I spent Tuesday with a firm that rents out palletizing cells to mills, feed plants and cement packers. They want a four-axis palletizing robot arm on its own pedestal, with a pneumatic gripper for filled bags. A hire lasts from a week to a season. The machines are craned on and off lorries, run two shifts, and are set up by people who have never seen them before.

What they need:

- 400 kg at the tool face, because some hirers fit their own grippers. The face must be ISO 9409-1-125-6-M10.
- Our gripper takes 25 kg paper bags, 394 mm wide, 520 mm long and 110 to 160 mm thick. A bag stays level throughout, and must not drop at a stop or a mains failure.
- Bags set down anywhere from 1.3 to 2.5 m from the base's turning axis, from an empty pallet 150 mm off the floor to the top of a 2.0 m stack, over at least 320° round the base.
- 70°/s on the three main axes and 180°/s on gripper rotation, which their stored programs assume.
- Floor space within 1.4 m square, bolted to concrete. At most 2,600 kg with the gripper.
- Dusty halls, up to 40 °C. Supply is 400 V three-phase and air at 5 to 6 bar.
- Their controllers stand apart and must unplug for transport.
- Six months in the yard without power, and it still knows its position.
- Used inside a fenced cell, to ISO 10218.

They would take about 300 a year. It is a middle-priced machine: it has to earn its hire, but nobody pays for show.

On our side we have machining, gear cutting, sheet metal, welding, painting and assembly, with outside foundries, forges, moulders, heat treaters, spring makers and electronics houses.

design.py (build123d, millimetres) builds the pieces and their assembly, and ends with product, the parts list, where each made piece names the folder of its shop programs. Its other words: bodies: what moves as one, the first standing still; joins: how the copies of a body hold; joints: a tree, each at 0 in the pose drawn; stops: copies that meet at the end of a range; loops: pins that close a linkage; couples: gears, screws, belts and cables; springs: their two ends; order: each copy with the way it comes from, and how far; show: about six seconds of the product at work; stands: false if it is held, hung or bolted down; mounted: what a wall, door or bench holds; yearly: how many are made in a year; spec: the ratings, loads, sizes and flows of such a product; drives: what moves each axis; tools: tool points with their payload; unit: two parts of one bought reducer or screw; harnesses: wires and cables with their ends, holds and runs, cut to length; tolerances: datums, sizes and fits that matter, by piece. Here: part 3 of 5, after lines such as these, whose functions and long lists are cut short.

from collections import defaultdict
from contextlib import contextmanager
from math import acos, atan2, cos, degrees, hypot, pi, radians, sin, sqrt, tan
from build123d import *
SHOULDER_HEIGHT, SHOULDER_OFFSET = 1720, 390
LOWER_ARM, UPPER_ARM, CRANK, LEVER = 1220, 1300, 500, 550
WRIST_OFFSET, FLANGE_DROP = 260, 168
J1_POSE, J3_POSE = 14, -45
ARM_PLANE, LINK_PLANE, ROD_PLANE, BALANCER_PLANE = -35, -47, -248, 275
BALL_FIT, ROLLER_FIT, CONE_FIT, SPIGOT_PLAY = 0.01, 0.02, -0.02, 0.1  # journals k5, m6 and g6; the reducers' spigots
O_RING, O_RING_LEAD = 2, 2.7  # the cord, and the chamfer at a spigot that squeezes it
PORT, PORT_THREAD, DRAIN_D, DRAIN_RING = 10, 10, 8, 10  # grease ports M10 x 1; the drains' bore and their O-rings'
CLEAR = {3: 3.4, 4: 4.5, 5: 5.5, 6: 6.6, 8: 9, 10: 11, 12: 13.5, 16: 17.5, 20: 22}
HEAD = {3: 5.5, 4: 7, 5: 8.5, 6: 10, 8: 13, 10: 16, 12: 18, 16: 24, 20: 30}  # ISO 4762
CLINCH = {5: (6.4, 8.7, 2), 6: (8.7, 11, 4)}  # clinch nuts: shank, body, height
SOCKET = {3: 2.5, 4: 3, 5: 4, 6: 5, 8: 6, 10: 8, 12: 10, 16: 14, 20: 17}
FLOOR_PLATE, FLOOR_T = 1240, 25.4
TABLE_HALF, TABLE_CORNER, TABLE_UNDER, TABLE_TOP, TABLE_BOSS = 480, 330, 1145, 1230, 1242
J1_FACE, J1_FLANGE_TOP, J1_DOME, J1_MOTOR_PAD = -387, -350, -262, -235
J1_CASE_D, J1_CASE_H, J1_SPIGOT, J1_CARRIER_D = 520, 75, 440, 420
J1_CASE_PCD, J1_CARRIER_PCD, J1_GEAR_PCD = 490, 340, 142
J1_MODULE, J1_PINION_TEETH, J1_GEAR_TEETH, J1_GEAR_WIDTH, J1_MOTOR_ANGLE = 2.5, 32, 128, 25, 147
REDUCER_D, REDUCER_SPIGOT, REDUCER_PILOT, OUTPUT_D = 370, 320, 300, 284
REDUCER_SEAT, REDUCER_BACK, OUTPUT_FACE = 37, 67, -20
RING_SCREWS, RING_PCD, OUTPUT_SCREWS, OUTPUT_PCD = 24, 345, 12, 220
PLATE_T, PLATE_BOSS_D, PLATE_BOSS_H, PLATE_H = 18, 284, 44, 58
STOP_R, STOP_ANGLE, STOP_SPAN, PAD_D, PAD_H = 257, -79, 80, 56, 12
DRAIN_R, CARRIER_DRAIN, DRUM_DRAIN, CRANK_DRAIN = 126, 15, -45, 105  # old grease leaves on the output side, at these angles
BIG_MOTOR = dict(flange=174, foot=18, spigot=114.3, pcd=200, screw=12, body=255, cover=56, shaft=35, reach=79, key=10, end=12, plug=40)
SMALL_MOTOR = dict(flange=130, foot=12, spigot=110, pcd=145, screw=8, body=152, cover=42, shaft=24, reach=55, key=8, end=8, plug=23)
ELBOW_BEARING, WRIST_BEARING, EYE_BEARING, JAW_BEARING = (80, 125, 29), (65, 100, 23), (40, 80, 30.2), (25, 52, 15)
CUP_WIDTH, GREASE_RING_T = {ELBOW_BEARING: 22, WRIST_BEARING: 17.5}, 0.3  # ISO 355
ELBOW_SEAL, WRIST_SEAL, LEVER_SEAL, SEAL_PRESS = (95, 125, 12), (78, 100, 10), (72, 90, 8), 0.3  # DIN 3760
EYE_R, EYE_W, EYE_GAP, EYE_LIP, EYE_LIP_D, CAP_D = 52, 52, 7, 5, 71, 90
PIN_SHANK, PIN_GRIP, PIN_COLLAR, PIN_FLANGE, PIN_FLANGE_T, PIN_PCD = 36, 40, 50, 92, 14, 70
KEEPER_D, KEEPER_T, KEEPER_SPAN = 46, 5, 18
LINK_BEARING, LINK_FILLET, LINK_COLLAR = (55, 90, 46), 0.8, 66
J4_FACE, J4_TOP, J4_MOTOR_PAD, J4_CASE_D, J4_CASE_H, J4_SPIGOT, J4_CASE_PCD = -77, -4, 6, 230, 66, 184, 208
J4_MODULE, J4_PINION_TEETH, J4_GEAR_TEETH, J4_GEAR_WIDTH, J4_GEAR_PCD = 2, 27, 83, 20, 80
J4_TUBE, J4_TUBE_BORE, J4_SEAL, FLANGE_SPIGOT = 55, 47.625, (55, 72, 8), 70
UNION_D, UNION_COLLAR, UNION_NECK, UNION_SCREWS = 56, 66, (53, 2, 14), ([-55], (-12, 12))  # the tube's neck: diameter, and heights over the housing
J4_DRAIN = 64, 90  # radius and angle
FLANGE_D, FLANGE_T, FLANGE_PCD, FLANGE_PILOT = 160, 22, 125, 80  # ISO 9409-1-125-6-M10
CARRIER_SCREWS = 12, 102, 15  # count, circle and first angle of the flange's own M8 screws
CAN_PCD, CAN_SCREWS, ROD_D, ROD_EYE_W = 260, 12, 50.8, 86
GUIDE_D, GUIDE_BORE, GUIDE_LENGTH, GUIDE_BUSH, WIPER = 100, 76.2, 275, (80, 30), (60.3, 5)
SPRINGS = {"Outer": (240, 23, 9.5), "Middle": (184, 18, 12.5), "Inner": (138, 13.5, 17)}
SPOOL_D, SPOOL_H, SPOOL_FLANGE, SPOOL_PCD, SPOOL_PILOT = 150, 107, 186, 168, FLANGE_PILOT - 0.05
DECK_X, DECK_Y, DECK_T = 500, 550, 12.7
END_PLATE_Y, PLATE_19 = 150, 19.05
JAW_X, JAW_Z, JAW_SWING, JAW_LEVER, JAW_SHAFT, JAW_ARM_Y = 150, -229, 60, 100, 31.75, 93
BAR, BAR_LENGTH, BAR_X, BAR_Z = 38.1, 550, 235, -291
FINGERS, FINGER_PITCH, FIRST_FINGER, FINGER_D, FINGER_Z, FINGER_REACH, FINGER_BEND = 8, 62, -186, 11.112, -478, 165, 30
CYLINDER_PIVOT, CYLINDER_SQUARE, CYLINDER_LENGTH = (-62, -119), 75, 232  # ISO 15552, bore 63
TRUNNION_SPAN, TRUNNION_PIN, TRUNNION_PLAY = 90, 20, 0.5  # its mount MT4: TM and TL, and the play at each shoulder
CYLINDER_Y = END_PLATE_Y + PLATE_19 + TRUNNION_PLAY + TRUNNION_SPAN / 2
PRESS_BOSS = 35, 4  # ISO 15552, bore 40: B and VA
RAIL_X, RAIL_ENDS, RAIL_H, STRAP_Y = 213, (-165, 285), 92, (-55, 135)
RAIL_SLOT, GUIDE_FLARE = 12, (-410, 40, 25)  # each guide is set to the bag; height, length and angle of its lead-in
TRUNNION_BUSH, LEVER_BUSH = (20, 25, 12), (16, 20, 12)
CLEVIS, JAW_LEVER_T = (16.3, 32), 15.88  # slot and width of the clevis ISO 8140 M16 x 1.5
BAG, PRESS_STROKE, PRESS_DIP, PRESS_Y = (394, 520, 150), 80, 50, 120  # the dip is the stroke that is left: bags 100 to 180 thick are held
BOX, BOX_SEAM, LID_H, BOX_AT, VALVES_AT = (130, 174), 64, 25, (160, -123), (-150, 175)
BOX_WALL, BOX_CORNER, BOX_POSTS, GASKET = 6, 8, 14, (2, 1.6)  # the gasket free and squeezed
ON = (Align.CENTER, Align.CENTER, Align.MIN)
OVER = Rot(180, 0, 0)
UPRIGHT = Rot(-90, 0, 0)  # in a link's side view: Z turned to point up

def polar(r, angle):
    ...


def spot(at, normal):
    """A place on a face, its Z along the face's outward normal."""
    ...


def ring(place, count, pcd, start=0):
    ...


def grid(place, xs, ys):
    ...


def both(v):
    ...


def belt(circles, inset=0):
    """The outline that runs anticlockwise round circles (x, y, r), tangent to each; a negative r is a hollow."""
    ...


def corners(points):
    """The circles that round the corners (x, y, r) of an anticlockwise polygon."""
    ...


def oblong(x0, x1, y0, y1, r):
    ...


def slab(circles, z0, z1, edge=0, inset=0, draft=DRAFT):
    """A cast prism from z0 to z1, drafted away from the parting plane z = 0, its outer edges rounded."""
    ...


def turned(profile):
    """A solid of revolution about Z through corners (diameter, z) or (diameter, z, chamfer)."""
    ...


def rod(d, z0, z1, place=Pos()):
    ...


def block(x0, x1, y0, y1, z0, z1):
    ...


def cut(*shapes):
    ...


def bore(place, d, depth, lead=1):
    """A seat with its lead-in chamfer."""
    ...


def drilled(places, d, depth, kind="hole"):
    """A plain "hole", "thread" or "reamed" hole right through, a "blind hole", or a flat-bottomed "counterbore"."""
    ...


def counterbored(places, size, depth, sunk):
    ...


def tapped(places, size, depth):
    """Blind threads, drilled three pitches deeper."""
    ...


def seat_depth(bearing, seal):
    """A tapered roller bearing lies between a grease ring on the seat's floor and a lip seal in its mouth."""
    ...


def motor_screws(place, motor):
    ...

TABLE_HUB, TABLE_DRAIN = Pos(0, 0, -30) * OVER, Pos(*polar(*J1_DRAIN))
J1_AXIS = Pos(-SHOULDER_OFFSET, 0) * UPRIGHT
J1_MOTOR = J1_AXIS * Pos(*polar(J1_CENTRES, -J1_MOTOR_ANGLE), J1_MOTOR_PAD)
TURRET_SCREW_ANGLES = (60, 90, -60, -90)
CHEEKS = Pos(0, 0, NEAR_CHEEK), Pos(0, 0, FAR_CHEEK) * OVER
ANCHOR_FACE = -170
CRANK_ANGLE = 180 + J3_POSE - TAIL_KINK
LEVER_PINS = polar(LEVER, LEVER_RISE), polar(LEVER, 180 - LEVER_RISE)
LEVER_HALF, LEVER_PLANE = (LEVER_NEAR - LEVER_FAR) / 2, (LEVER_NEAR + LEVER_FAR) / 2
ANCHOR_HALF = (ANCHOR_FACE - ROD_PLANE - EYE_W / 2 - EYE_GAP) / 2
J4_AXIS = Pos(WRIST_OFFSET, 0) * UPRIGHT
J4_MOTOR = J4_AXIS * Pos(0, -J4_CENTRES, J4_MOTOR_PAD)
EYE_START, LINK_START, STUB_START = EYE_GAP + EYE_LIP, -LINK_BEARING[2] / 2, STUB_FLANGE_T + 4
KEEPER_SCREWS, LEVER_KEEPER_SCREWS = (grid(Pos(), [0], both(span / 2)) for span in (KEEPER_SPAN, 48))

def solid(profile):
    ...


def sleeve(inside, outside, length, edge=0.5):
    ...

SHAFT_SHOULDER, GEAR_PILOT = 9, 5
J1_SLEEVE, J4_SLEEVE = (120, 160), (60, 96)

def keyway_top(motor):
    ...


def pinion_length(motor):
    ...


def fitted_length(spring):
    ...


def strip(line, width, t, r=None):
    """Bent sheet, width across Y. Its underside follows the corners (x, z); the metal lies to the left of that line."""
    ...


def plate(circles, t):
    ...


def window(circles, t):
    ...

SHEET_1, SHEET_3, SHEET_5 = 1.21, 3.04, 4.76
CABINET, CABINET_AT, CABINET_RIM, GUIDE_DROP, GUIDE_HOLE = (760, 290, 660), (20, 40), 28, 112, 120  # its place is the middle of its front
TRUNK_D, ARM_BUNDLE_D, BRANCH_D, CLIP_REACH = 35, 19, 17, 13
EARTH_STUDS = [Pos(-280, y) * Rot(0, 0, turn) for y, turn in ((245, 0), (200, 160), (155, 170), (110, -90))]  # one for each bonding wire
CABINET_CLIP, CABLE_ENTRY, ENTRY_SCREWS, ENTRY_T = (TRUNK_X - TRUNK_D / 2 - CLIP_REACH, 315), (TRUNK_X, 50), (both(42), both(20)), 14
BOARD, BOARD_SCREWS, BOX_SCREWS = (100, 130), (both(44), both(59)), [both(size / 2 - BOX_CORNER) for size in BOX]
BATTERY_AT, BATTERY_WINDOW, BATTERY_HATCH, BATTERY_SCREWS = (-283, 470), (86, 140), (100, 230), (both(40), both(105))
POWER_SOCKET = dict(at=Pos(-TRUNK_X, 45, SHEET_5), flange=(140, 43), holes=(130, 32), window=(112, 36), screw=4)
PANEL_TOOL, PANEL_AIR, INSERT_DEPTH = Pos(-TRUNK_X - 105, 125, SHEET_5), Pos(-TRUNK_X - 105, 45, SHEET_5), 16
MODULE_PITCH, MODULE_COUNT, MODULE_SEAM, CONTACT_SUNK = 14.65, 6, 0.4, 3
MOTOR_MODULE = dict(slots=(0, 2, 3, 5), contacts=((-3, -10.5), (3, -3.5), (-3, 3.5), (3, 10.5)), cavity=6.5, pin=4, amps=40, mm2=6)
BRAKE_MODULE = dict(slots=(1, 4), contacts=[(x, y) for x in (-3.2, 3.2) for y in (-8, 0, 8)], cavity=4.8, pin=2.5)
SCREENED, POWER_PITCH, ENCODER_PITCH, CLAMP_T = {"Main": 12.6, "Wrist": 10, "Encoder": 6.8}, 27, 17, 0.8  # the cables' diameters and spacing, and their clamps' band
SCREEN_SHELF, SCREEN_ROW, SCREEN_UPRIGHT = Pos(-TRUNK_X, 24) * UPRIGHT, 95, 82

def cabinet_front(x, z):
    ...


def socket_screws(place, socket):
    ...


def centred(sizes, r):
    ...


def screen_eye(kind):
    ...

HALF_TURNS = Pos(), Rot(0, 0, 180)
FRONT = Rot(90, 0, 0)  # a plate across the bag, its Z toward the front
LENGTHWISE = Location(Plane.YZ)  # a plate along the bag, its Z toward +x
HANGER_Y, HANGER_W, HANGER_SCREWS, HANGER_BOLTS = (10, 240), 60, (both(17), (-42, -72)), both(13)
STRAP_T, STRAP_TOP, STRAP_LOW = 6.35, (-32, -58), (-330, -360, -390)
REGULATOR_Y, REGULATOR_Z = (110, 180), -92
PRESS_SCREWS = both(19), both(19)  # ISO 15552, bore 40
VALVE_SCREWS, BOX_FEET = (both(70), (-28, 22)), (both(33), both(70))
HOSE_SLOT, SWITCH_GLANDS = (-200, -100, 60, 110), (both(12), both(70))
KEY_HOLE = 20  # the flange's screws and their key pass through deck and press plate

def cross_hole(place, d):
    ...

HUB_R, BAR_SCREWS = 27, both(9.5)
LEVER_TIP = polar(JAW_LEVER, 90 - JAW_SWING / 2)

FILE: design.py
def make_jaw_lever():
    """X runs from the shaft to the cylinder's pin."""
    with BuildPart() as part:
        plate([(0, 0, HUB_R), (JAW_LEVER, 0, 17)], JAW_LEVER_T)
        drilled([Pos(0, 0, JAW_LEVER_T)], JAW_BEARING[0], JAW_LEVER_T, "reamed")
        drilled([Pos(JAW_LEVER, 0, JAW_LEVER_T)], LEVER_BUSH[1], JAW_LEVER_T, "reamed")
        cross_hole(Pos(0, 0, JAW_LEVER_T / 2), 2 * HUB_R + 2)
    return part.part


def make_jaw_arm():
    reach, drop = BAR_X - BAR / 2 - JAW_X, BAR_Z - JAW_Z
    with BuildPart() as part:
        plate([(0, 0, HUB_R), (reach - 30, drop - 12, 7), (reach - 2, drop - 17, 2), (reach - 2, drop + 20, 2)], PLATE_19)
        bore(Pos(0, 0, PLATE_19), JAW_SHAFT + 0.05, PLATE_19 + 0.5, lead=0.5)
        cross_hole(Pos(0, 0, PLATE_19 / 2) * Rot(0, 0, 180 - JAW_SWING / 2), 2 * HUB_R + 8)
        tapped([spot((reach, drop + dz, PLATE_19 / 2), (1, 0, 0)) for dz in BAR_SCREWS], 8, 19)
    return part.part


FINGER_YS = [FIRST_FINGER + FINGER_PITCH * k for k in range(FINGERS)]


def make_finger_bar():
    with BuildPart() as part:
        Box(BAR, BAR_LENGTH, BAR)
        drilled(grid(Pos(0, 0, BAR / 2), [0], FINGER_YS), 12.5, BAR)
        drilled([spot((BAR / 2, y, z), (1, 0, 0)) for y in both(JAW_ARM_Y) for z in BAR_SCREWS], CLEAR[8], BAR)
    return part.part


FINGER_TOP, FINGER_THREAD = BAR_Z + BAR / 2 + 14, 72
FINGER_DROP = FINGER_TOP - FINGER_Z


def make_finger():
    with BuildPart() as part:
        with BuildLine(Plane.XZ):
            FilletPolyline((0, 0), (0, -FINGER_DROP), (FINGER_REACH, -FINGER_DROP), radius=FINGER_BEND)
        with BuildSketch():
            Circle(FINGER_D / 2)
        sweep()
        add(rod(12, -FINGER_THREAD, 0))
    return part.part


def make_side_rail():
    top = Pos(0, 0, DECK_T)
    with BuildPart() as part:
        plate(oblong(*RAIL_ENDS, -DECK_T - RAIL_H, -DECK_T - 1, 6), DECK_T)
        drilled([p for y in HANGER_Y for p in grid(top * Pos(y, 0), *HANGER_SCREWS)], 8, DECK_T, "thread")
        drilled(grid(top, STRAP_Y, STRAP_TOP), CLEAR[8], DECK_T)
        drilled(grid(top, REGULATOR_Y, [REGULATOR_Z + 14]), 5, DECK_T, "thread")
    return part.part


def make_rail_hanger():
    with BuildPart() as part:
        plate(oblong(*both(HANGER_W / 2), -108, -DECK_T, 4), PLATE_19)
        counterbored([p * OVER for p in grid(Pos(), *HANGER_SCREWS)], 8, PLATE_19, 9)
        tapped([spot((x, -DECK_T, PLATE_19 / 2), (0, 1, 0)) for x in HANGER_BOLTS], 8, 15.5)
    return part.part

def make_guide_strap():
    with BuildPart() as part:
        plate(oblong(-20, 20, STRAP_LOW[-1] - 14, STRAP_TOP[0] + 14, 5), STRAP_T)
        drilled(grid(Pos(0, 0, STRAP_T), [0], STRAP_TOP), 8, STRAP_T, "thread")
        drilled(grid(Pos(0, 0, STRAP_T), [0], STRAP_LOW), CLEAR[5], STRAP_T)
    return part.part


def make_bag_guide():
    with BuildPart() as part:
        bend, lip = GUIDE_FLARE[0], polar(*GUIDE_FLARE[1:])
        add(Pos(25, 0) * Rot(0, 0, 90) * strip([(bend - lip[0], -lip[1]), (bend, 0), (-314, 0)], 460, STRAP_T, 10))
        drilled(grid(Pos(0, 0, STRAP_T), STRAP_Y, STRAP_LOW), 5, STRAP_T, "thread")
    return part.part


def make_press_plate():
    with BuildPart() as part:
        plate(oblong(-115, 115, -230, 230, 30), DECK_T)
        drilled(grid(Pos(0, 0, DECK_T), [0], both(PRESS_Y)), 12, DECK_T, "fine thread")
        drilled(ring(Pos(0, 0, DECK_T), 6, FLANGE_PCD), KEY_HOLE, DECK_T)
    return part.part


# ---- Junction box, its lid, and the battery case, which is cast from the box's pattern: z = 0 is the back, the rim is on top
BOX_ROOM = corners([(sx * (BOX[0] / 2 - BOX_WALL - dx), sy * (BOX[1] / 2 - BOX_WALL - dy), 8) for sx, sy in ((1, 1), (-1, 1), (-1, -1), (1, -1)) for dx, dy in ((0, 15), (15, 0))[::sx * sy]])
SPOT_FACE = 1.5
BOX_SOCKET, BOX_GLAND = (spot((SPOT_FACE - BOX[0] / 2, y, 44), (-1, 0, 0)) for y in (-40, 0))
BOX_SPARES = [spot((x, SPOT_FACE - BOX[1] / 2, 24), (0, -1, 0)) for x in (-35, 0, 35)]
BATTERY_GLAND = Pos(24, -66) * OVER


def case_room(height, stock):
    return Pos(0, 0, height + stock) * slab(BOX_ROOM, BOX_WALL - height - stock, 30, 3)


def case_body(height, stock=0):
    """Its corners are filled for the lid's screws; the deep ones have posts for a board."""
    with BuildPart() as part:
        add(Pos(0, 0, height + stock) * slab(centred(BOX, BOX_CORNER), -height - 2 * stock, 0))
        cut(case_room(height, stock))
        if height == BOX_SEAM:
            add([post * slab([(0, 0, 6)], 0, BOX_POSTS + SPOT_FACE - 2, draft=3) for post in grid(Pos(0, 0, 2), *BOARD_SCREWS)])
    return part.part


def board_case():
    add(case_body(BOX_SEAM))
    drilled(grid(Pos(0, 0, BOX_POSTS + SPOT_FACE), *BOARD_SCREWS), 13, SPOT_FACE, "counterbore")
    tapped(grid(Pos(0, 0, BOX_POSTS), *BOARD_SCREWS), 3, 6)
    tapped(grid(Pos(0, 0, BOX_SEAM), *BOX_SCREWS), 5, 12)


def make_junction_box():
    with BuildPart() as part:
        board_case()
        counterbored(grid(Pos(0, 0, BOX_WALL), *BOX_FEET), 5, BOX_WALL, SPOT_FACE)
        drilled(grid(OVER, *SWITCH_GLANDS), 12, BOX_WALL, "gland thread")
        for places, size, face in (([BOX_SOCKET, BOX_GLAND], 16, 25), (BOX_SPARES, 12, 17)):
            drilled([place * Pos(0, 0, SPOT_FACE) for place in places], face, SPOT_FACE, "counterbore")
            drilled(places, size, BOX_WALL, "gland thread")
    return part.part


def make_battery_case():
    with BuildPart() as part:
        board_case()
        drilled([BATTERY_GLAND], 16, BOX_WALL, "gland thread")
    return part.part


def make_box_lid():
    with BuildPart() as part:
        add(case_body(LID_H))
        counterbored(grid(OVER, *BOX_SCREWS), 5, LID_H, 5.5)
    return part.part


def make_box_gasket():
    with BuildPart() as part:
        plate(centred(BOX, BOX_CORNER), GASKET[0])
        window(BOX_ROOM, GASKET[0])
        drilled(grid(Pos(0, 0, GASKET[0]), *BOX_SCREWS), CLEAR[5], GASKET[0])
    return part.part


def bare_board():
    with BuildPart() as part:
        Box(*BOARD, 1.6, align=ON)
        with GridLocations(2 * BOARD_SCREWS[0][1], 2 * BOARD_SCREWS[1][1], 2, 2):
            Hole(1.6)
    return part.part


def make_gripper_board():
    return bare_board()


CELL_COLUMNS, CELL_ROW, CELL_TAGS, CELL_LUGS = (14, -22), 30.75, 55.6, 31.8  # holders for C cells


def make_battery_board():
    with BuildPart() as part:
        add(bare_board())
        with Locations([(x, y + lug) for x in CELL_COLUMNS for y in both(CELL_ROW) for lug in both(CELL_LUGS / 2)]):
            Hole(1.85)
    return part.part


# ======== Bought parts ========
def hexagon(af, z0, z1):
    return Pos(0, 0, z0) * Solid.extrude(Face(Wire.make_polygon([polar(af / sqrt(3), 60 * k) for k in range(6)])), (0, 0, z1 - z0))


def prism(circles, z0, z1):
    return Pos(0, 0, z0) * Solid.extrude(belt(circles), (0, 0, z1 - z0))


def square(side, r):
    return oblong(*both(side / 2), *both(side / 2), r)


def octagon(af, r=6):
    return corners([(*polar(af / 2 / cos(pi / 8), 22.5 + 45 * k), r) for k in range(8)])


def bought(shapes, hollows=()):
    with BuildPart() as part:
        for shape in shapes:
            add(shape)
        for hollow in hollows:
            cut(hollow)
    return part.part


def holes(places, d, depth):
    return [rod(d, -depth, 0, place) for place in places]


# ---- Fasteners, bearings and seals. Cap screws are class 12.9, set with medium threadlocker.
HARD_WASHER, LOCK_WASHER, RING_LUG = (17, 30, 4), (8.4, 15, 0.8), 0.8
SLOT_WASHER, BONDING_WASHER, SEALING_WASHER = (8.4, 23, 4), (5.3, 10, 0.6), (5.7, 10, 1)


def make_screw(size, length):
    return bought([turned([(0, -length), (size, -length, min(0.6, 0.12 * size)), (size, 0), (HEAD[size], 0), (HEAD[size], size, size / 12), (0, size)])], [hexagon(SOCKET[size], 0.45 * size, size)])


def make_button_screw(size, length):
    rim, top = size + 4.5, 0.55 * size
    dome = [Edge.make_three_point_arc((rim / 2, 0, 0.15 * top), (0.452 * rim, 0, 0.4 * top), (0.2 * rim, 0, top)),
            *Wire.make_polygon([(0.2 * rim, 0, top), (0, 0, top), (0, 0, 0), (rim / 2, 0, 0), (rim / 2, 0, 0.15 * top)], close=False).edges()]
    return bought([turned([(0, -length), (size, -length, 0.6), (size, 0), (0, 0)]), Solid.revolve(Face(Wire(dome)), 360, Axis.Z)], [hexagon(size - 2, 0.4 * top, top)])


def make_nut(size, flats, height, collar=0):
    crown, face, points, bevel = [(16.9, height), (14.4, height + collar)] if collar else [], flats - 0.1, flats * 7 / 6, size / 10
    return bought([hexagon(flats, 0, height + collar) & turned([(size, 0), (face, 0), (points, bevel), (points, height - bevel), (face, height), *crown, (size, height + collar)])])


def make_stud(size, length):
    return solid([(0, -length), (size, -length, 0.6), (size, 0, 0.6), (0, 0)])


def make_set_screw(size, length):
    return bought([turned([(0, -length), (size, -length, 0.6), (size, 0), (0, 0)])], [hexagon(size / 2, -0.6 * size, 0)])


def make_cross_pin():
    """A slotted spring pin, 8.5 when free."""
    return bought([make_dowel(8.06, 50)], [rod(5, 0, 50), block(0, 5, -0.4, 0.4, 0, 50)])


def make_dowel(d, length):
    return solid([(0, 0), (d, 0, d / 10), (d, length, d / 10), (0, length)])


def make_ring(inside, outside, width):
    return solid([(inside, 0), (outside, 0), (outside, width), (inside, width)])


def make_bush(inside, outside, width):
    return sleeve(inside + 0.02, outside + 0.05, width, 0.3)  # F7 and s7


def race(bearing, play, end):
    inside, outside, width = *bearing[:2], CUP_WIDTH.get(bearing, bearing[2])
    d = inside + (outside - inside) * (0.42 if bearing in CUP_WIDTH else 0.32) + play
    rib = [] if bearing == JAW_BEARING else [(d, 5 - play / 2), (d + 12, 5 - play / 2), (d + 12, width - 5 + play / 2), (d, width - 5 + play / 2)]
    return [(d, 0), *rib, (d, end)]


def make_inner_ring(bearing):
    edge = [LINK_FILLET] if bearing == LINK_BEARING else []
    return solid([(bearing[0], bearing[2], *edge), (bearing[0], 0, *edge), *race(bearing, 0, bearing[2])])


def make_outer_ring(bearing):
    width = CUP_WIDTH.get(bearing, bearing[2])
    return solid([(bearing[1], width, 0.3), (bearing[1], 0, 0.3), *race(bearing, 0.5 if bearing == JAW_BEARING else 0.06, width)])


def make_grease_ring(bearing):
    """Dished sheet, clamped behind the cup; its lip runs at the cone."""
    rim, dish, lip, t = bearing[1], bearing[1] - 10, bearing[0] + 5, GREASE_RING_T
    return solid([(rim, 0), (rim, t), (dish, t), (dish - 4, t - 2), (lip + 2 * t, t - 2), (lip + 2 * t, t - 0.1), (lip, t - 0.1), (lip, -2), (dish - 4, -2), (dish, 0)])


def make_lip_seal(shaft, outside, width):
    return solid([(shaft + 2, 0), (outside + SEAL_PRESS, 0), (outside + SEAL_PRESS, -width, 0.5), (outside - 4, -width), (outside - 4, -2.5), (shaft + 7, -2.5), (shaft + 7, 1 - width), (shaft + 2, 1 - width),
                  (shaft, 2.5 - width), (shaft, 4 - width)])


def make_o_ring(inside):
    with BuildPart() as part:
        Torus((inside + O_RING) / 2, O_RING / 2)
    return part.part


def make_nipple():
    return bought([turned([(0, -7), (10, -7, 0.6), (10, 4), (5, 6), (5, 9), (6.5, 10.5), (6.5, 12), (4, 14), (0, 14)]), hexagon(12, 0, 4)], [rod(2, -7, 12)])


def make_small_nipple():
    return bought([turned([(0, -5.5), (6, -5.5, 0.6), (6, 3), (4.5, 4), (4.5, 6), (6.5, 7.5), (6.5, 9), (4, 11), (0, 11)]), hexagon(7, 0, 3)], [rod(2, -5.5, 9)])


def make_flush_nipple():
    return bought([rod(6, -6, 0), hexagon(7, 0, 3)], [turned([(0, -6), (2, -6), (2, 1.5), (5, 3), (0, 3)])])


def make_grease_plug():
    return bought([make_stud(PORT, 8)], [hexagon(5, -4, 0)])


def make_clinch_nut(size):
    shank, body, height = CLINCH[size]
    return solid([(size, -0.9), (shank, -0.9), (shank, 0), (body, 0), (body, height), (size, height)])


def make_stop_pad():
    return solid([(0, -13), (8, -13, 0.6), (8, 0), (PAD_D, 0), (PAD_D, PAD_H, 2), (0, PAD_H)])


def spring_tube(name):
    outside, wire, _ = SPRINGS[name]
    return make_ring(outside - 2 * wire, outside, fitted_length(name))


def make_outer_spring():
    return spring_tube("Outer")


def make_middle_spring():
    return spring_tube("Middle")


def make_inner_spring():
    return spring_tube("Inner")


def make_wiper():
    return solid([(ROD_D, 0), (WIPER[0], 0), (WIPER[0], -WIPER[1], 0.5), (ROD_D + 3, -WIPER[1]), (ROD_D, -1)])


# ---- AC servo motors: z = 0 is the flange's face, the shaft points to -Z, the sockets to +X
END_WASHER = {12: (13.5, 44, 4), 8: (9, 28, 3)}  # DIN 440


def power_socket(motor):
    return spot((motor["flange"] / 2 + 21, 0, motor["body"] - 30), (1, 0, 0))


def encoder_socket(motor):
    return spot((round(0.27 * motor["flange"]) + 14, 0, motor["body"] + motor["cover"] - 13), (1, 0, 0))


def make_stator(motor):
    side, foot, length, socket = motor["flange"], motor["foot"], motor["body"], power_socket(motor)
    barrel, eye = motor["plug"], spot((-side / 2 - 4, 0, length - 16), (-1, 0, 0))  # the boss for a lifting eye
    return bought([rod(motor["spigot"] - 0.03, -5, 0), prism(square(side, 12), 0, foot), prism(octagon(side - 4), 0, length), prism(octagon(side - 2), 0, 2 * foot),
                   prism(octagon(side - 2), length - 60, length), socket * prism(square(barrel + 15, 4), -26, -17), rod(barrel, -17, 0, socket), rod(22, -6, 0, eye)],
                  [*holes(motor_screws(Pos(0, 0, foot), motor), CLEAR[motor["screw"]], foot), rod(motor["shaft"] + 10.1, -5, 2 * foot), rod(0.55 * side, 2 * foot, length - 60),
                   *(rod(1.8 * HEAD[motor["screw"]], foot, 0.4 * length, flute) for flute in motor_screws(Pos(), motor)),
                   rod(20.1, 0, length), rod(0.7 * side, length - 45, length), rod(barrel - 4, -16, 0, socket) - rod(barrel - 7, -16, -1, socket), rod(8, -14, 0, eye)])


def make_rotor(motor):
    shaft, length, end = motor["shaft"], motor["body"], -motor["reach"]
    core = 0.55 * motor["flange"] - 1.5
    return bought([turned([(0, end), (shaft - 0.02, end, 1), (shaft - 0.02, -SHAFT_SHOULDER), (shaft + 10, -SHAFT_SHOULDER), (shaft + 10, 2 * motor["foot"] + 0.2), (core, 2 * motor["foot"] + 0.2),
                           (core, length - 60.2), (20, length - 60.2), (20, length - 2), (10, length - 2), (10, length + 15), (0, length + 15)]),
                   block(0, keyway_top(motor) - 0.3, *both(motor["key"] / 2 - 0.02), end + 4, -SHAFT_SHOULDER - 4)], [rod(motor["end"], end, end + 2.5 * motor["end"])])


def make_brake(motor):
    return bought([rod(0.7 * motor["flange"], motor["body"] - 45, motor["body"])], [rod(20.5, 0, motor["body"])])


def make_encoder(motor):
    return bought([rod(56, motor["body"], motor["body"] + 30)], [rod(10.5, motor["body"], motor["body"] + 16)])


def make_motor_cover(motor):
    z, half, socket = motor["body"], round(0.27 * motor["flange"]), encoder_socket(motor)
    top = z + motor["cover"]
    with BuildPart() as part:
        add(Pos(0, 0, z) * slab(octagon(motor["flange"] - 4, 12), 0, round(0.35 * motor["cover"]), 4, draft=12))
        add(Pos(0, 0, z) * slab(square(2 * half, 12), 0, motor["cover"] - 3, 4))
        add([slab(oblong(8 - half, half - 8, *both(half / 2), 5), top - 6, top, 1.5), rod(12, -18, 0, socket), socket * prism(square(18, 2), -20, -10)])
        heads = ring(Pos(0, 0, z + round(0.35 * motor["cover"]) + 3), 4, 0.76 * motor["flange"], 22.5) + grid(Pos(0, 0, top), both(half - 11), both(half - 11))
        add([*holes(heads, 7, 4), *(block(x - 1.5, x + 1.5, *both(half + 2), z + 2, top - 9) for x in both(half / 4))])
        cut(rod(60, z, z + 32), rod(9, -9, 0, socket), *(head * hexagon(3, -2, 0) for head in heads))
    return part.part


# ---- Cycloidal reducers with their own main bearings; z = 0 is the face that carries the case
J1_CARRIER_FACE = Pos(0, 0, TABLE_BOSS - SHOULDER_HEIGHT - J1_FACE) * OVER
J4_CARRIER_FACE = Pos(0, 0, FLANGE_T - FLANGE_DROP - J4_FACE) * OVER
J1_GEAR_SEAT = Pos(0, 0, J1_MOTOR_PAD - BIG_MOTOR["reach"] + GEAR_PILOT - J1_FACE) * Rot(0, 0, -J1_MOTOR_ANGLE)
J4_GEAR_SEAT = Pos(0, 0, J4_MOTOR_PAD - SMALL_MOTOR["reach"] + GEAR_PILOT - J4_FACE) * Rot(0, 0, -90)
TAPPED = {"J1 reducer case": ([Pos(*polar(J1_CASE_PCD / 2, a)) for a in TURRET_SCREW_ANGLES], 16, 30), "J1 reducer carrier": (ring(J1_CARRIER_FACE, 12, J1_CARRIER_PCD, 15), 16, 34),
          "J1 reducer input": (ring(J1_GEAR_SEAT, 6, J1_GEAR_PCD), 8, 20), "J4 reducer carrier": (ring(J4_CARRIER_FACE, *CARRIER_SCREWS), 8, 20),
          "J4 reducer input": (ring(J4_GEAR_SEAT, 6, J4_GEAR_PCD), 6, 16)}


def main_bearing(d, z, play=0):
    return rod(d + 12 + 2 * play, z - 10 - play, z + 10 + play)


def make_j1_case():
    seam = (J1_CASE_D, -55), (J1_CASE_D - 4, -53), (J1_CASE_D, -51)
    return bought([turned([(J1_CARRIER_D + 0.1, -J1_CASE_H), (J1_CASE_D, -J1_CASE_H, 2), *seam, (J1_CASE_D, 0, 1), (J1_SPIGOT - SPIGOT_PLAY, 0), (J1_SPIGOT - SPIGOT_PLAY, 6, 1), (J1_CARRIER_D + 0.1, 6)])],
                  [main_bearing(J1_CARRIER_D, -38, 0.05), *holes(ring(Pos(), 12, J1_CASE_PCD, 15), CLEAR[16], J1_CASE_H), *holes(*TAPPED["J1 reducer case"])])


def make_j1_carrier():
    foot = J1_CARRIER_FACE.position.Z
    return bought([turned([(J1_SLEEVE[0], foot, O_RING_LEAD), (J1_CARRIER_D - SPIGOT_PLAY, foot, 1), (J1_CARRIER_D - SPIGOT_PLAY, 0), (J1_SLEEVE[1] + 0.05, 0), (J1_SLEEVE[1] + 0.05, -41), (J1_SLEEVE[0], -41)]),
                   rod(J1_CARRIER_D + 12, -48, -28) - rod(J1_CARRIER_D - 20, -48, -28)],
                  [main_bearing(J1_SLEEVE[1], -20, 0.05), rod(DRAIN_D, foot, 0, TABLE_DRAIN), *holes(*TAPPED["J1 reducer carrier"])])


def make_input_sleeve(name, sizes, seat):
    return bought([rod(sizes[1] - 0.05, -40, seat.position.Z), main_bearing(sizes[1], -20)], [rod(sizes[0], -40, 100), *holes(*TAPPED[name])])


J4_CARRIER_D = 160


def make_j4_case():
    return bought([turned([(J4_CARRIER_D + 0.1, -J4_CASE_H), (J4_CASE_D, -J4_CASE_H, 2), (J4_CASE_D, 0, 1), (J4_SPIGOT - SPIGOT_PLAY, 0), (J4_SPIGOT - SPIGOT_PLAY, 6, 1), (J4_CARRIER_D + 0.1, 6)])],
                  [main_bearing(J4_CARRIER_D, -30, 0.05), *holes(ring(Pos(), 8, J4_CASE_PCD, 22.5), CLEAR[10], J4_CASE_H)])


def make_j4_carrier():
    foot = J4_CARRIER_FACE.position.Z
    return bought([rod(J4_CARRIER_D, foot, 0), main_bearing(J4_CARRIER_D, -30)],
                  [Pos(0, 0, foot) * turned([(0, 0), (FLANGE_SPIGOT + 2 * O_RING_LEAD, 0), (FLANGE_SPIGOT, O_RING_LEAD), (FLANGE_SPIGOT, 8), (0, 8)]),
                   rod(J4_SLEEVE[0], foot, 0), rod(J4_SLEEVE[1] + 0.05, -41, 0), main_bearing(J4_SLEEVE[1], -20, 0.05), rod(DRAIN_D, foot, 0, Pos(*polar(*J4_DRAIN))),
                   *holes(*TAPPED["J4 reducer carrier"])])


def make_shoulder_case():
    return bought([turned([(OUTPUT_D + 0.1, 0), (REDUCER_SPIGOT - SPIGOT_PLAY, 0, 1), (REDUCER_SPIGOT - SPIGOT_PLAY, REDUCER_SEAT), (REDUCER_D, REDUCER_SEAT, 1), (REDUCER_D, REDUCER_BACK, 1),
                           (REDUCER_PILOT - SPIGOT_PLAY, REDUCER_BACK), (REDUCER_PILOT - SPIGOT_PLAY, REDUCER_BACK + 6, 1), (OUTPUT_D + 0.1, REDUCER_BACK + 6)])],
                  [main_bearing(OUTPUT_D, 35, 0.05), *holes(ring(Pos(0, 0, REDUCER_BACK), RING_SCREWS, RING_PCD), CLEAR[12], REDUCER_BACK - REDUCER_SEAT)])


def make_shoulder_carrier():
    return bought([turned([(0, OUTPUT_FACE), (OUTPUT_D - SPIGOT_PLAY, OUTPUT_FACE, 1), (OUTPUT_D - SPIGOT_PLAY, REDUCER_BACK + 6), (0, REDUCER_BACK + 6)]), main_bearing(OUTPUT_D, 35)],
                  [rod(58.1, 0, 80), rod(DRAIN_D, OUTPUT_FACE, 80, Pos(*polar(DRAIN_R, CARRIER_DRAIN))), *holes(ring(Pos(0, 0, 80), OUTPUT_SCREWS, OUTPUT_PCD), CLEAR[16], 100)])


def make_shoulder_input():
    """The reducer's input gear, which sits on the motor's shaft like a pinion."""
    length = pinion_length(BIG_MOTOR)
    return bought([turned([(46, -30), (58, -30, 1), (58, length), (BIG_MOTOR["shaft"], length, 1), (BIG_MOTOR["shaft"], 0), (46, 0)])], [block(0, keyway_top(BIG_MOTOR), *both(BIG_MOTOR["key"] / 2), 0, length)])


# ---- Pneumatics. The jaw cylinder lies along Z with its trunnions along Y and its ports toward -X.
JAW_PIN = Vector(JAW_X, JAW_Z) + Vector(LEVER_TIP) - Vector(CYLINDER_PIVOT)
JAW_STROKE, CYLINDER_NOSE, CYLINDER_CAP = 100, 20, 40
CYLINDER_TAIL = CYLINDER_NOSE - CYLINDER_LENGTH
JAW_PORTS = [spot((-CYLINDER_SQUARE / 2 - 14, 0, z + 20 * way), (0, 0, way)) for z, way in ((-8, -1), (CYLINDER_TAIL + 14, 1))]
SWITCHES = [Pos(x, -CYLINDER_SQUARE / 2 + 2, z) * Rot(90, 0, turn) for x, z, turn in ((14, -58, -90), (-14, -152, 90))]
PRESS_LENGTH, PRESS_Z = 105 + PRESS_STROKE, FINGER_Z + FINGER_D / 2 + BAG[2]
PRESS_PORTS = [spot((0, -43, z), (0, -1, 0)) for z in (-22, 16 - PRESS_LENGTH)]
VALVE_PORTS = [[spot((24 * k - 36, -47, z), (0, -1, 0)) for z in (18, 40)] for k in range(4)]
VALVE_INLET, VALVE_SOCKET = spot((-76, 0, 40), (-1, 0, 0)), spot((76, 0, 58), (1, 0, 0))
REGULATOR_PORTS = [spot((52 * way, 0, 31), (way, 0, 0)) for way in both(1)]


def fitting(port, d=12):
    return rod(d, -22, 0, port)


def make_jaw_barrel():
    half = CYLINDER_SQUARE / 2
    ears = [rod(d, *both(reach), UPRIGHT) for d, reach in ((TRUNNION_BUSH[0] - 0.05, TRUNNION_SPAN / 2 + TRUNNION_PIN), (30, TRUNNION_SPAN / 2))]
    grooves = [Rot(0, 0, 90 * k) * block(x - 2, x + 2, half - 5, half, CYLINDER_TAIL + CYLINDER_CAP, -32) for k in range(4) for x in both(21)]
    pockets = [Rot(0, 0, turn) * block(-20, 20, half - 4, half, z, z + 11) for turn in (0, 180) for z in (CYLINDER_TAIL + 7, CYLINDER_TAIL + 22)]
    elbows = [rod(14, 0, half + 22, spot((0, 0, (port * Pos(0, 0, -20)).position.Z), (-1, 0, 0))) for port in JAW_PORTS]
    return bought([prism(square(CYLINDER_SQUARE - 4, 12), CYLINDER_TAIL, 0), prism(square(CYLINDER_SQUARE, 6), CYLINDER_TAIL, CYLINDER_TAIL + CYLINDER_CAP),
                   prism(square(CYLINDER_SQUARE, 6), -32, CYLINDER_NOSE), rod(45, CYLINDER_TAIL - 4, CYLINDER_NOSE + 20), *ears, *elbows, *map(fitting, JAW_PORTS)],
                  [rod(63, CYLINDER_TAIL + CYLINDER_CAP, -32), rod(20.1, -32, 40), rod(34, CYLINDER_TAIL - 4, CYLINDER_TAIL), *holes(grid(Pos(0, 0, CYLINDER_TAIL) * OVER, both(28.25), both(28.25)), 11, 8),
                   *holes(SWITCHES, 3, 5), *grooves, *pockets])


def make_jaw_rod():
    pin = Pos(0, 0, JAW_PIN.length)
    return bought([rod(62.9, CYLINDER_TAIL + CYLINDER_CAP + JAW_STROKE, -32), rod(20, -32, JAW_PIN.length - 60), pin * hexagon(24, -72, -64), pin * prism(square(CLEVIS[1], 1), -64, 19)],
                  [pin * block(-20, 20, *both(CLEVIS[0] / 2), -32, 20), rod(16, -20, 20, pin * UPRIGHT)])


def make_shoulder_screw():
    return bought([turned([(0, -58), (12, -58, 0.6), (12, -40), (15.96, -40), (15.96, 0), (24, 0), (24, 11, 1), (0, 11)])], [hexagon(8, 5, 11)])


def make_cylinder_switch():
    return bought([prism(oblong(-15, 15, -4, 4, 1.5), 0, 5)], [rod(CLEAR[3], 0, 5), rod(6, 2, 5)])


def make_press_barrel():
    return bought([prism(square(51, 9), -PRESS_LENGTH, 0), prism(square(54, 5), -33, 0), prism(square(54, 5), -PRESS_LENGTH, 33 - PRESS_LENGTH),
                   rod(PRESS_BOSS[0], -PRESS_LENGTH - 20, PRESS_BOSS[1]), *map(fitting, PRESS_PORTS)],
                  [rod(40, 33 - PRESS_LENGTH, -33), rod(16.1, -PRESS_LENGTH - 20, -33), *holes(grid(Pos(), *PRESS_SCREWS), 6, 16)])


def make_press_rod():
    shoulder = PRESS_Z + 2 * DECK_T  # from the deck's underside
    return bought([rod(39.9, 33 - PRESS_LENGTH, -33 - PRESS_STROKE, Pos(0, 0, PRESS_DIP)), rod(16, shoulder + 12, 33 - PRESS_LENGTH + PRESS_DIP), rod(12, shoulder - 12, shoulder + 12)])


def make_valve_terminal():
    slices = [Pos(pair[0].position.X, 0) * shape for pair in VALVE_PORTS for shape in (prism(oblong(-11, 11, -33, 40, 2), 50, 78), prism(oblong(-10, 10, 8, 40, 2), 78, 88), rod(6, 78, 80, Pos(0, -15)))]
    return bought([prism(oblong(-78, 78, -35, 35, 4), 0, 6), prism(oblong(-62, 62, -35, 35, 3), 0, 50), *(prism(oblong(x - 6.5, x + 6.5, -35, 35, 3), 0, 84) for x in both(55.5)), *slices,
                   *map(fitting, sum(VALVE_PORTS, [VALVE_SOCKET])), fitting(VALVE_INLET, 15)], [*holes(grid(Pos(0, 0, 6), *VALVE_SCREWS), CLEAR[5], 6), rod(9, -9, 0, VALVE_SOCKET)])


REGULATOR_SCREWS = grid(Pos(0, 0, 4), both((REGULATOR_Y[1] - REGULATOR_Y[0]) / 2), [14])


def make_regulator():
    return bought([prism(oblong(-42, 42, -22, 22, 4), 0, 4), slab(oblong(-29, 29, -22, 22, 8), 0, 48, 4), *(rod(15, -26, 0, port) for port in REGULATOR_PORTS), rod(28, -44, -20, Pos(0, 0, 26) * UPRIGHT),
                   rod(24, 48, 52), prism(oblong(-12, 12, -3, 3, 2), 52, 60)],
                  holes(REGULATOR_SCREWS, CLEAR[5], 4))


# ---- Sockets, clips and grommets: z = 0 is the panel's face
def make_tool_socket():
    return bought([rod(16, -8, 0), hexagon(20, 0, 4), rod(12, -18, 14)], [rod(8.5, 5, 14) - rod(5, 5, 13), rod(8.5, -18, -8)])


def make_box_socket():
    return bought([rod(16, -8, 0), hexagon(20, 0, 4), rod(12, 0, 14)], [rod(8.5, 5, 14) - rod(5, 5, 13)])


def make_heavy_socket(socket):
    """Housing with two locking levers, and the insert whose terminals stand behind the panel."""
    length, width = socket["window"]
    levers = [block(x - 7, x + 7, *both(width / 2 + 7), 8, 34) for x in both(length / 2 - 12)]
    return bought([prism(centred(socket["flange"], 4), 0, 4), prism(centred((length + 7, width + 6), 4), 0, 28), *levers, prism(centred((length - 2, width - 2), 2), -INSERT_DEPTH, 0)],
                  [prism(centred(socket["window"], 2), 20, 40), *holes(socket_screws(Pos(0, 0, 4), socket), CLEAR[socket["screw"]], 4)])


def module_place(slot):
    return Pos(MODULE_PITCH * (slot - (MODULE_COUNT - 1) / 2), 0)


def module_contacts(module):
    return [module_place(slot) * Pos(*contact) for slot in module["slots"] for contact in module["contacts"]]


def make_power_socket():
    """The 24B housing with a modular insert: each contact is crimped to its core, and snaps into its module from behind."""
    contacts = [(module, place) for module in (MOTOR_MODULE, BRAKE_MODULE) for place in module_contacts(module)]
    seam = block(*both(MODULE_SEAM / 2), *both(POWER_SOCKET["window"][1] / 2), -INSERT_DEPTH, 0)
    return bought([make_heavy_socket(POWER_SOCKET), *(rod(module["pin"], 0, 27, place) for module, place in contacts)],
                  [*(module_place(slot - 0.5) * seam for slot in range(MODULE_COUNT + 1)),
                   *(rod(module["cavity"], -INSERT_DEPTH, CONTACT_SUNK - INSERT_DEPTH, place) for module, place in contacts)])


def make_cable_entry():
    fixings = grid(Pos(0, 0, ENTRY_T), *ENTRY_SCREWS)
    return bought([prism(centred((102, 62), 6), 0, ENTRY_T)], [rod(TRUNK_D, 0, ENTRY_T), *holes(fixings, CLEAR[5], ENTRY_T), *holes(fixings, 10, 5)])


# The rotary union on J4: z = 0 is the top of the wrist's gear housing
UNION_FOOT, UNION_TOP = 19, 61
UNION_PORTS = {"tool": (spot((-19, 0, UNION_TOP), (0, 0, 1)), spot((-10, 0, UNION_NECK[2]), (0, 0, -1))),
               "air": (spot((4, 0, UNION_TOP + 18), (0, 0, 1)), spot((10, 0, UNION_NECK[2] - 18), (0, 0, -1)))}
UNION_SET_SCREWS = [Rot(0, 0, angle) * spot((UNION_NECK[0] / 2 + 6, 0, 9), (1, 0, 0)) for angle in (5, 140)]


def make_union_housing():
    """It rides on its rotor; a springy arm only keeps it from turning."""
    arm = strip([(-64, 0), (-40, 0), (-40, UNION_FOOT + 2), (-20, UNION_FOOT + 2)], 40, 2)
    return bought([turned([(0, UNION_FOOT), (UNION_D, UNION_FOOT, 1), (UNION_D, UNION_TOP, 2), (0, UNION_TOP)]), fitting(UNION_PORTS["air"][0], 15), arm],
                  [rod(30.1, UNION_FOOT, UNION_TOP - 8), main_bearing(30, UNION_FOOT + 20, 0.05), *holes(grid(Pos(0, 0, 2), *UNION_SCREWS), 7, 2)])


def make_union_rotor():
    neck, foot, end = UNION_NECK
    collar = [(0, end), (neck + 0.05, end), (neck + 0.05, foot + 1, 0.5), (UNION_COLLAR, foot + 1), (UNION_COLLAR, UNION_FOOT - 1, 1)]
    return bought([turned([*collar, (30, UNION_FOOT - 1), (30, UNION_TOP - 9), (0, UNION_TOP - 9)]), main_bearing(30, UNION_FOOT + 20), fitting(UNION_PORTS["air"][1], 15)],
                  [rod(4, -7, 1, screw) for screw in UNION_SET_SCREWS])


def make_bulkhead():
    return bought([rod(16, -12, 0), hexagon(20, 0, 5), rod(14, -20, 16)], [rod(6, -20, 16)])


def make_gland(size, flats, cap, height, grip):
    return bought([turned([(0, -8), (size, -8), (size, 1), (0.8 * flats, 2), (0.8 * flats, 5.5), (cap, 5.5), (cap, height - 6), (0.8 * flats, height), (0, height)]), hexagon(flats, 0, 3.5)],
                  [rod(grip, -8, height)])


def make_screen_clamp(kind):
    eye = screen_eye(kind)
    return bought([rod(SCREENED[kind] + 2 * CLAMP_T, -5, 5, eye), prism(oblong(-4, eye.position.X, -4.5, 4.5, 1), 0, 2 * CLAMP_T)], [rod(SCREENED[kind], -5, 5, eye), rod(CLEAR[4], 0, 2 * CLAMP_T)])


TAB_TIP = spot((14, 0, 3.9), (1, 0, 0))


def make_earth_tab():
    return bought([strip([(-12, 0), (0, 0), (0, 3.5), (TAB_TIP.position.X, 3.5)], 6.3, 0.8)])


def clip_eye(bundle):
    return Pos(bundle / 2 + CLIP_REACH, 0, bundle / 2 + 3) * UPRIGHT


def make_clip(bundle):
    return bought([rod(bundle + 6, -8, 8, clip_eye(bundle)), prism(oblong(-8, bundle / 2 + CLIP_REACH + 1, -7.5, 7.5, 1), 0, 2)], [rod(bundle, -8, 8, clip_eye(bundle)), rod(CLEAR[6], 0, 2)])


def make_blanking_plug():
    return bought([turned([(0, -6), (12, -6, 0.6), (12, 0), (15, 0), (15, 4, 1), (0, 4)])], [hexagon(6, 0, 4)])


def make_bag():
    with BuildPart() as part:
        Box(*BAG)
        fillet(part.edges(), 0.36 * BAG[2])
    return part.part


# ======== Assembly: where each copy stands, what it moves with, and the step that fits it ========
PLACES, BODIES, JOINS, ORDER = defaultdict(list), defaultdict(list), [], []
BENCHES = [ORDER]
UP, DOWN, NEAR, FAR, FORWARD = Vector(0, 0, 1), Vector(0, 0, -1), Vector(-1, 0, 0), Vector(1, 0, 0), Vector(0, -1, 0)


def xyz(v):
    return [round(c, 4) + 0 for c in (v.position if isinstance(v, Location) else v)]


def outward(place):
    return Plane(place).z_dir


def lifted(place, z):
    return place * Pos(0, 0, z)


def stand(body, name, place):
    PLACES[name].append(place)
    copy = f"{name}-{len(PLACES[name])}"
    BODIES[body].append(copy)
    return copy


def fit(copies, way, travel):
    BENCHES[-1].append({"put": copies, **({"from": xyz(way), "travel": travel} if any("put" in step for step in BENCHES[-1]) else {})})
    return copies

def put(body, name, places, way=None, travel=60, press=None):
    """One step that brings copies of a piece, along their own Z unless another way is given."""
    places = places if isinstance(places, list) else [places]
    copies = fit([stand(body, name, place) for place in places], outward(places[0]) if way is None else way, travel)
    JOINS.extend([copy, press, "press"] for copy in copies if press)
    return copies[0]


def brought_by(moves):
    """The further way out of the last step's pieces, where they stand under an overhang."""
    step = BENCHES[-1][-1]
    step["path"] = [xyz(Vector(step.pop("from")) * step.pop("travel")), *map(xyz, moves)]


def screws(body, size, length, places, kind="Screw", reached=None):
    put(body, f"{kind} M{size}x{length}", places, travel=length + 5)
    if reached:
        brought_by(reached)


@contextmanager
def aside(name, way, travel):
    """A group that is built on the bench and then fitted as one."""
    BENCHES.append([])
    yield
    ORDER.append({"group": name, "steps": BENCHES.pop()})
    fit([f"@{name}"], way, travel)


def bearing(name, shaft_body, housing_body, place, way=None, travel=100):
    """Both rings go in together; gives the inner one."""
    return fit([stand(shaft_body, f"{name} inner", place), stand(housing_body, f"{name} outer", place)], outward(place) if way is None else way, travel)[0]


def pressed(rings, shaft):
    JOINS.extend([inner, shaft, "press"] for inner in rings)


def o_ring(body, spigot, mouth):
    put(body, f"O-ring {round(spigot)}", lifted(mouth, -0.42 * O_RING), travel=20)


def drain(body, mouth, port):
    put(body, f"O-ring {DRAIN_RING}", lifted(mouth, -0.375 * O_RING), travel=20)
    put(body, "Grease plug", port, travel=20)


def keep(body, place, name="Keeper", thickness=KEEPER_T, length=16, pattern=KEEPER_SCREWS):
    put(body, name, place, travel=40)
    screws(body, 6, length, [lifted(place, thickness) * screw for screw in pattern])


def plain_pin(body, seat):
    pin = put(body, "Plain pin", seat)
    keep(body, lifted(seat, -PIN_GRIP) * OVER)
    return pin


def screwed_pin(body, name, seat):
    pin = put(body, name, seat)
    screws(body, 8, 20, ring(lifted(seat, -8.5), 6, PIN_PCD))
    return pin


def sealed_pivot(name, shaft_body, sizes, seal, face):
    """Grease ring, tapered roller bearing and lip seal go into a seat of the upper arm."""
    floor = lifted(face, -seat_depth(sizes, seal))
    put("upper arm", f"{name} grease ring", floor)
    bearing(f"{name} bearing", shaft_body, "upper arm", lifted(floor, GREASE_RING_T))
    put("upper arm", f"{name} seal", face, press="Upper arm-1")


def eye_bearing(pin_body, eye_body, seat):
    return bearing("Eye bearing", pin_body, eye_body, lifted(seat, EYE_START))


def close_eye(pin_body, eye_body, seat, eye):
    keep(pin_body, lifted(seat, EYE_START + EYE_BEARING[2]))
    put(eye_body, "Eye cap", lifted(seat, EYE_GAP + EYE_W), travel=30, press=eye)


def clinch(body, size, places, sheet):
    """Nuts pressed in behind holes of a sheet."""
    put(body, f"Clinch nut M{size}", [lifted(place, -SHEET_3) * OVER for place in places], travel=15, press=sheet)


def clip(body, name, place, travel=30):
    put(body, name, place, travel=travel)
    put(body, "Button screw M6x10", lifted(place, 2), travel=travel)


def fit_motor(axis, body, pad, motor, gear, phase=0):
    """The gear is keyed and screwed to the shaft on the bench; then the motor goes onto its O-ring."""
    kind, rotor, shaft = "Main motor" if motor is BIG_MOTOR else "Wrist motor", f"{axis} rotor", pad * Rot(0, 0, phase)
    end = lifted(shaft, -SHAFT_SHOULDER - pinion_length(motor))
    o_ring(body, motor["spigot"], pad)
    with aside(f"{axis} motor", outward(pad), 160):
        fit([*(stand(body, f"{kind} {part}", pad) for part in ("stator", "brake", "encoder", "cover")), stand(rotor, f"{kind} rotor", shaft)], UP, 0)
        put(rotor, gear, end, -outward(pad), 90)
        put(rotor, f"End washer M{motor['end']}", end * OVER)
        screws(rotor, motor["end"], round(2.5 * motor["end"]), lifted(end * OVER, END_WASHER[motor["end"]][2]))
    screws(body, motor["screw"], {12: 35, 8: 25}[motor["screw"]], motor_screws(lifted(pad, motor["foot"]), motor))


def fit_gear(axis, seat, width, pcd, size, length):
    put(f"{axis} input", f"{axis} gear", lifted(seat, -GEAR_PILOT))
    screws(f"{axis} input", size, length, ring(lifted(seat, width - GEAR_PILOT - size - 1), 6, pcd))


def fit_board(body, name, case):
    put(body, name, lifted(case, BOX_POSTS), travel=100)
    put(body, "Screw M3x6", grid(lifted(case, BOX_POSTS + 1.6), *BOARD_SCREWS))


def bonded(length, places, kind="Button screw", reached=None):
    """M5 screws of the cabinet, each on a serrated washer that bites into a land left bare of paint."""
    put("base", "Bonding washer", places, travel=10)
    if reached:
        brought_by(reached)
    screws("base", 5, length, [lifted(place, BONDING_WASHER[2]) for place in places], kind, reached)


def earthed(name, place):
    """A sheet of the cabinet with the tabs for its bonding wires, which are projection-welded on before it is painted."""
    sheet = put("base", name, place)
    JOINS.extend([put("base", "Earth tab", tab, travel=20), sheet, "weld"] for tab in EARTH_TABS[name])
    return sheet


PEDESTAL, BETWEEN_LEGS = Rot(0, 0, -J1_POSE), Vector(polar(900, -90 - J1_POSE))
AT_TABLE, AT_CABINET = lifted(PEDESTAL, TABLE_TOP), PEDESTAL * Pos(*CABINET_AT, FLOOR_T)
AT_PANEL, AT_ENTRY = AT_CABINET * Pos(0, CABINET[1]) * Rot(0, 0, 180) * FRONT, AT_CABINET * cabinet_front(*CABLE_ENTRY)
AT_STUDS, AT_SHELF = [AT_CABINET * stud for stud in EARTH_STUDS], AT_PANEL * SCREEN_SHELF
AT_BATTERY = lifted(AT_CABINET * cabinet_front(*BATTERY_AT), -SHEET_3 - BOX_SEAM)
EARTH_TABS = {name: [AT_CABINET * Location(Plane(at, x_dir=way, z_dir=inward)) for at, way in tabs] for name, inward, tabs in (
    ("Cabinet front", -FORWARD, [((-280, 0, 110), DOWN), ((-180, 0, 570), UP)]), ("Cabinet hood", DOWN, [((-180, 90, CABINET[2]), FORWARD)]),
    ("Connector panel", FORWARD, [((-310, CABINET[1], 120), DOWN)]), ("Cabinet back", FORWARD, [((-330, CABINET[1], 320), DOWN)]))}
SIDE = Location(Plane((0, -SHOULDER_OFFSET, SHOULDER_HEIGHT), x_dir=FORWARD, z_dir=NEAR))
AT_J1, ELBOW = lifted(SIDE * J1_AXIS, J1_FACE), SIDE * Pos(0, LOWER_ARM)
AT_LOWER_ARM, AT_UPPER_ARM = lifted(SIDE, ARM_PLANE) * Rot(0, 0, 90), lifted(ELBOW, ARM_PLANE) * Rot(0, 0, J3_POSE)
AT_CRANK, AT_LEVER, AT_ANCHOR = lifted(SIDE, LINK_PLANE) * Rot(0, 0, CRANK_ANGLE), lifted(ELBOW, LEVER_PLANE), lifted(SIDE, ANCHOR_FACE - ANCHOR_HALF)
AT_WRIST, AT_BALANCER = ELBOW * Pos(*polar(UPPER_ARM, J3_POSE)), lifted(SIDE, BALANCER_PLANE) * UPRIGHT
AT_UPPER_ROD, AT_LOWER_ROD = (ELBOW * Pos(*pin, ROD_PLANE) * Rot(0, 0, turn) for pin, turn in zip(LEVER_PINS, (J3_POSE, -90)))
AT_J4, AT_FLANGE = lifted(AT_WRIST * J4_AXIS, J4_FACE), lifted(AT_WRIST * J4_AXIS, -FLANGE_DROP)
AT_SPOOL = AT_FLANGE * Rot(0, 0, 90)
HAND = lifted(AT_SPOOL, -SPOOL_H)
AT_BOX, AT_VALVES = HAND * Pos(*BOX_AT), HAND * Pos(*VALVES_AT)
AT_RAIL = Pos(-RAIL_X - DECK_T, 0) * LENGTHWISE
AT_REGULATOR = HAND * AT_RAIL * Pos(sum(REGULATOR_Y) / 2, REGULATOR_Z) * Rot(0, 180, 0)
AT_CYLINDERS = [HAND * turn * Pos(CYLINDER_PIVOT[0], -CYLINDER_Y, CYLINDER_PIVOT[1]) * Rot(0, 90 - degrees(atan2(JAW_PIN.Y, JAW_PIN.X)), 0) for turn in HALF_TURNS]
AT_PRESSES = [HAND * turn * Pos(0, PRESS_Y, -DECK_T) for turn in HALF_TURNS]
MOTOR_PADS = {"J1": SIDE * J1_MOTOR, "J2": lifted(SIDE * CHEEKS[0], REDUCER_BACK + PLATE_H) * Rot(0, 0, -90),
              "J3": lifted(SIDE * CHEEKS[1], REDUCER_BACK + PLATE_H) * Rot(0, 0, 180), "J4": AT_WRIST * J4_MOTOR}
JAWS = "right", "left"
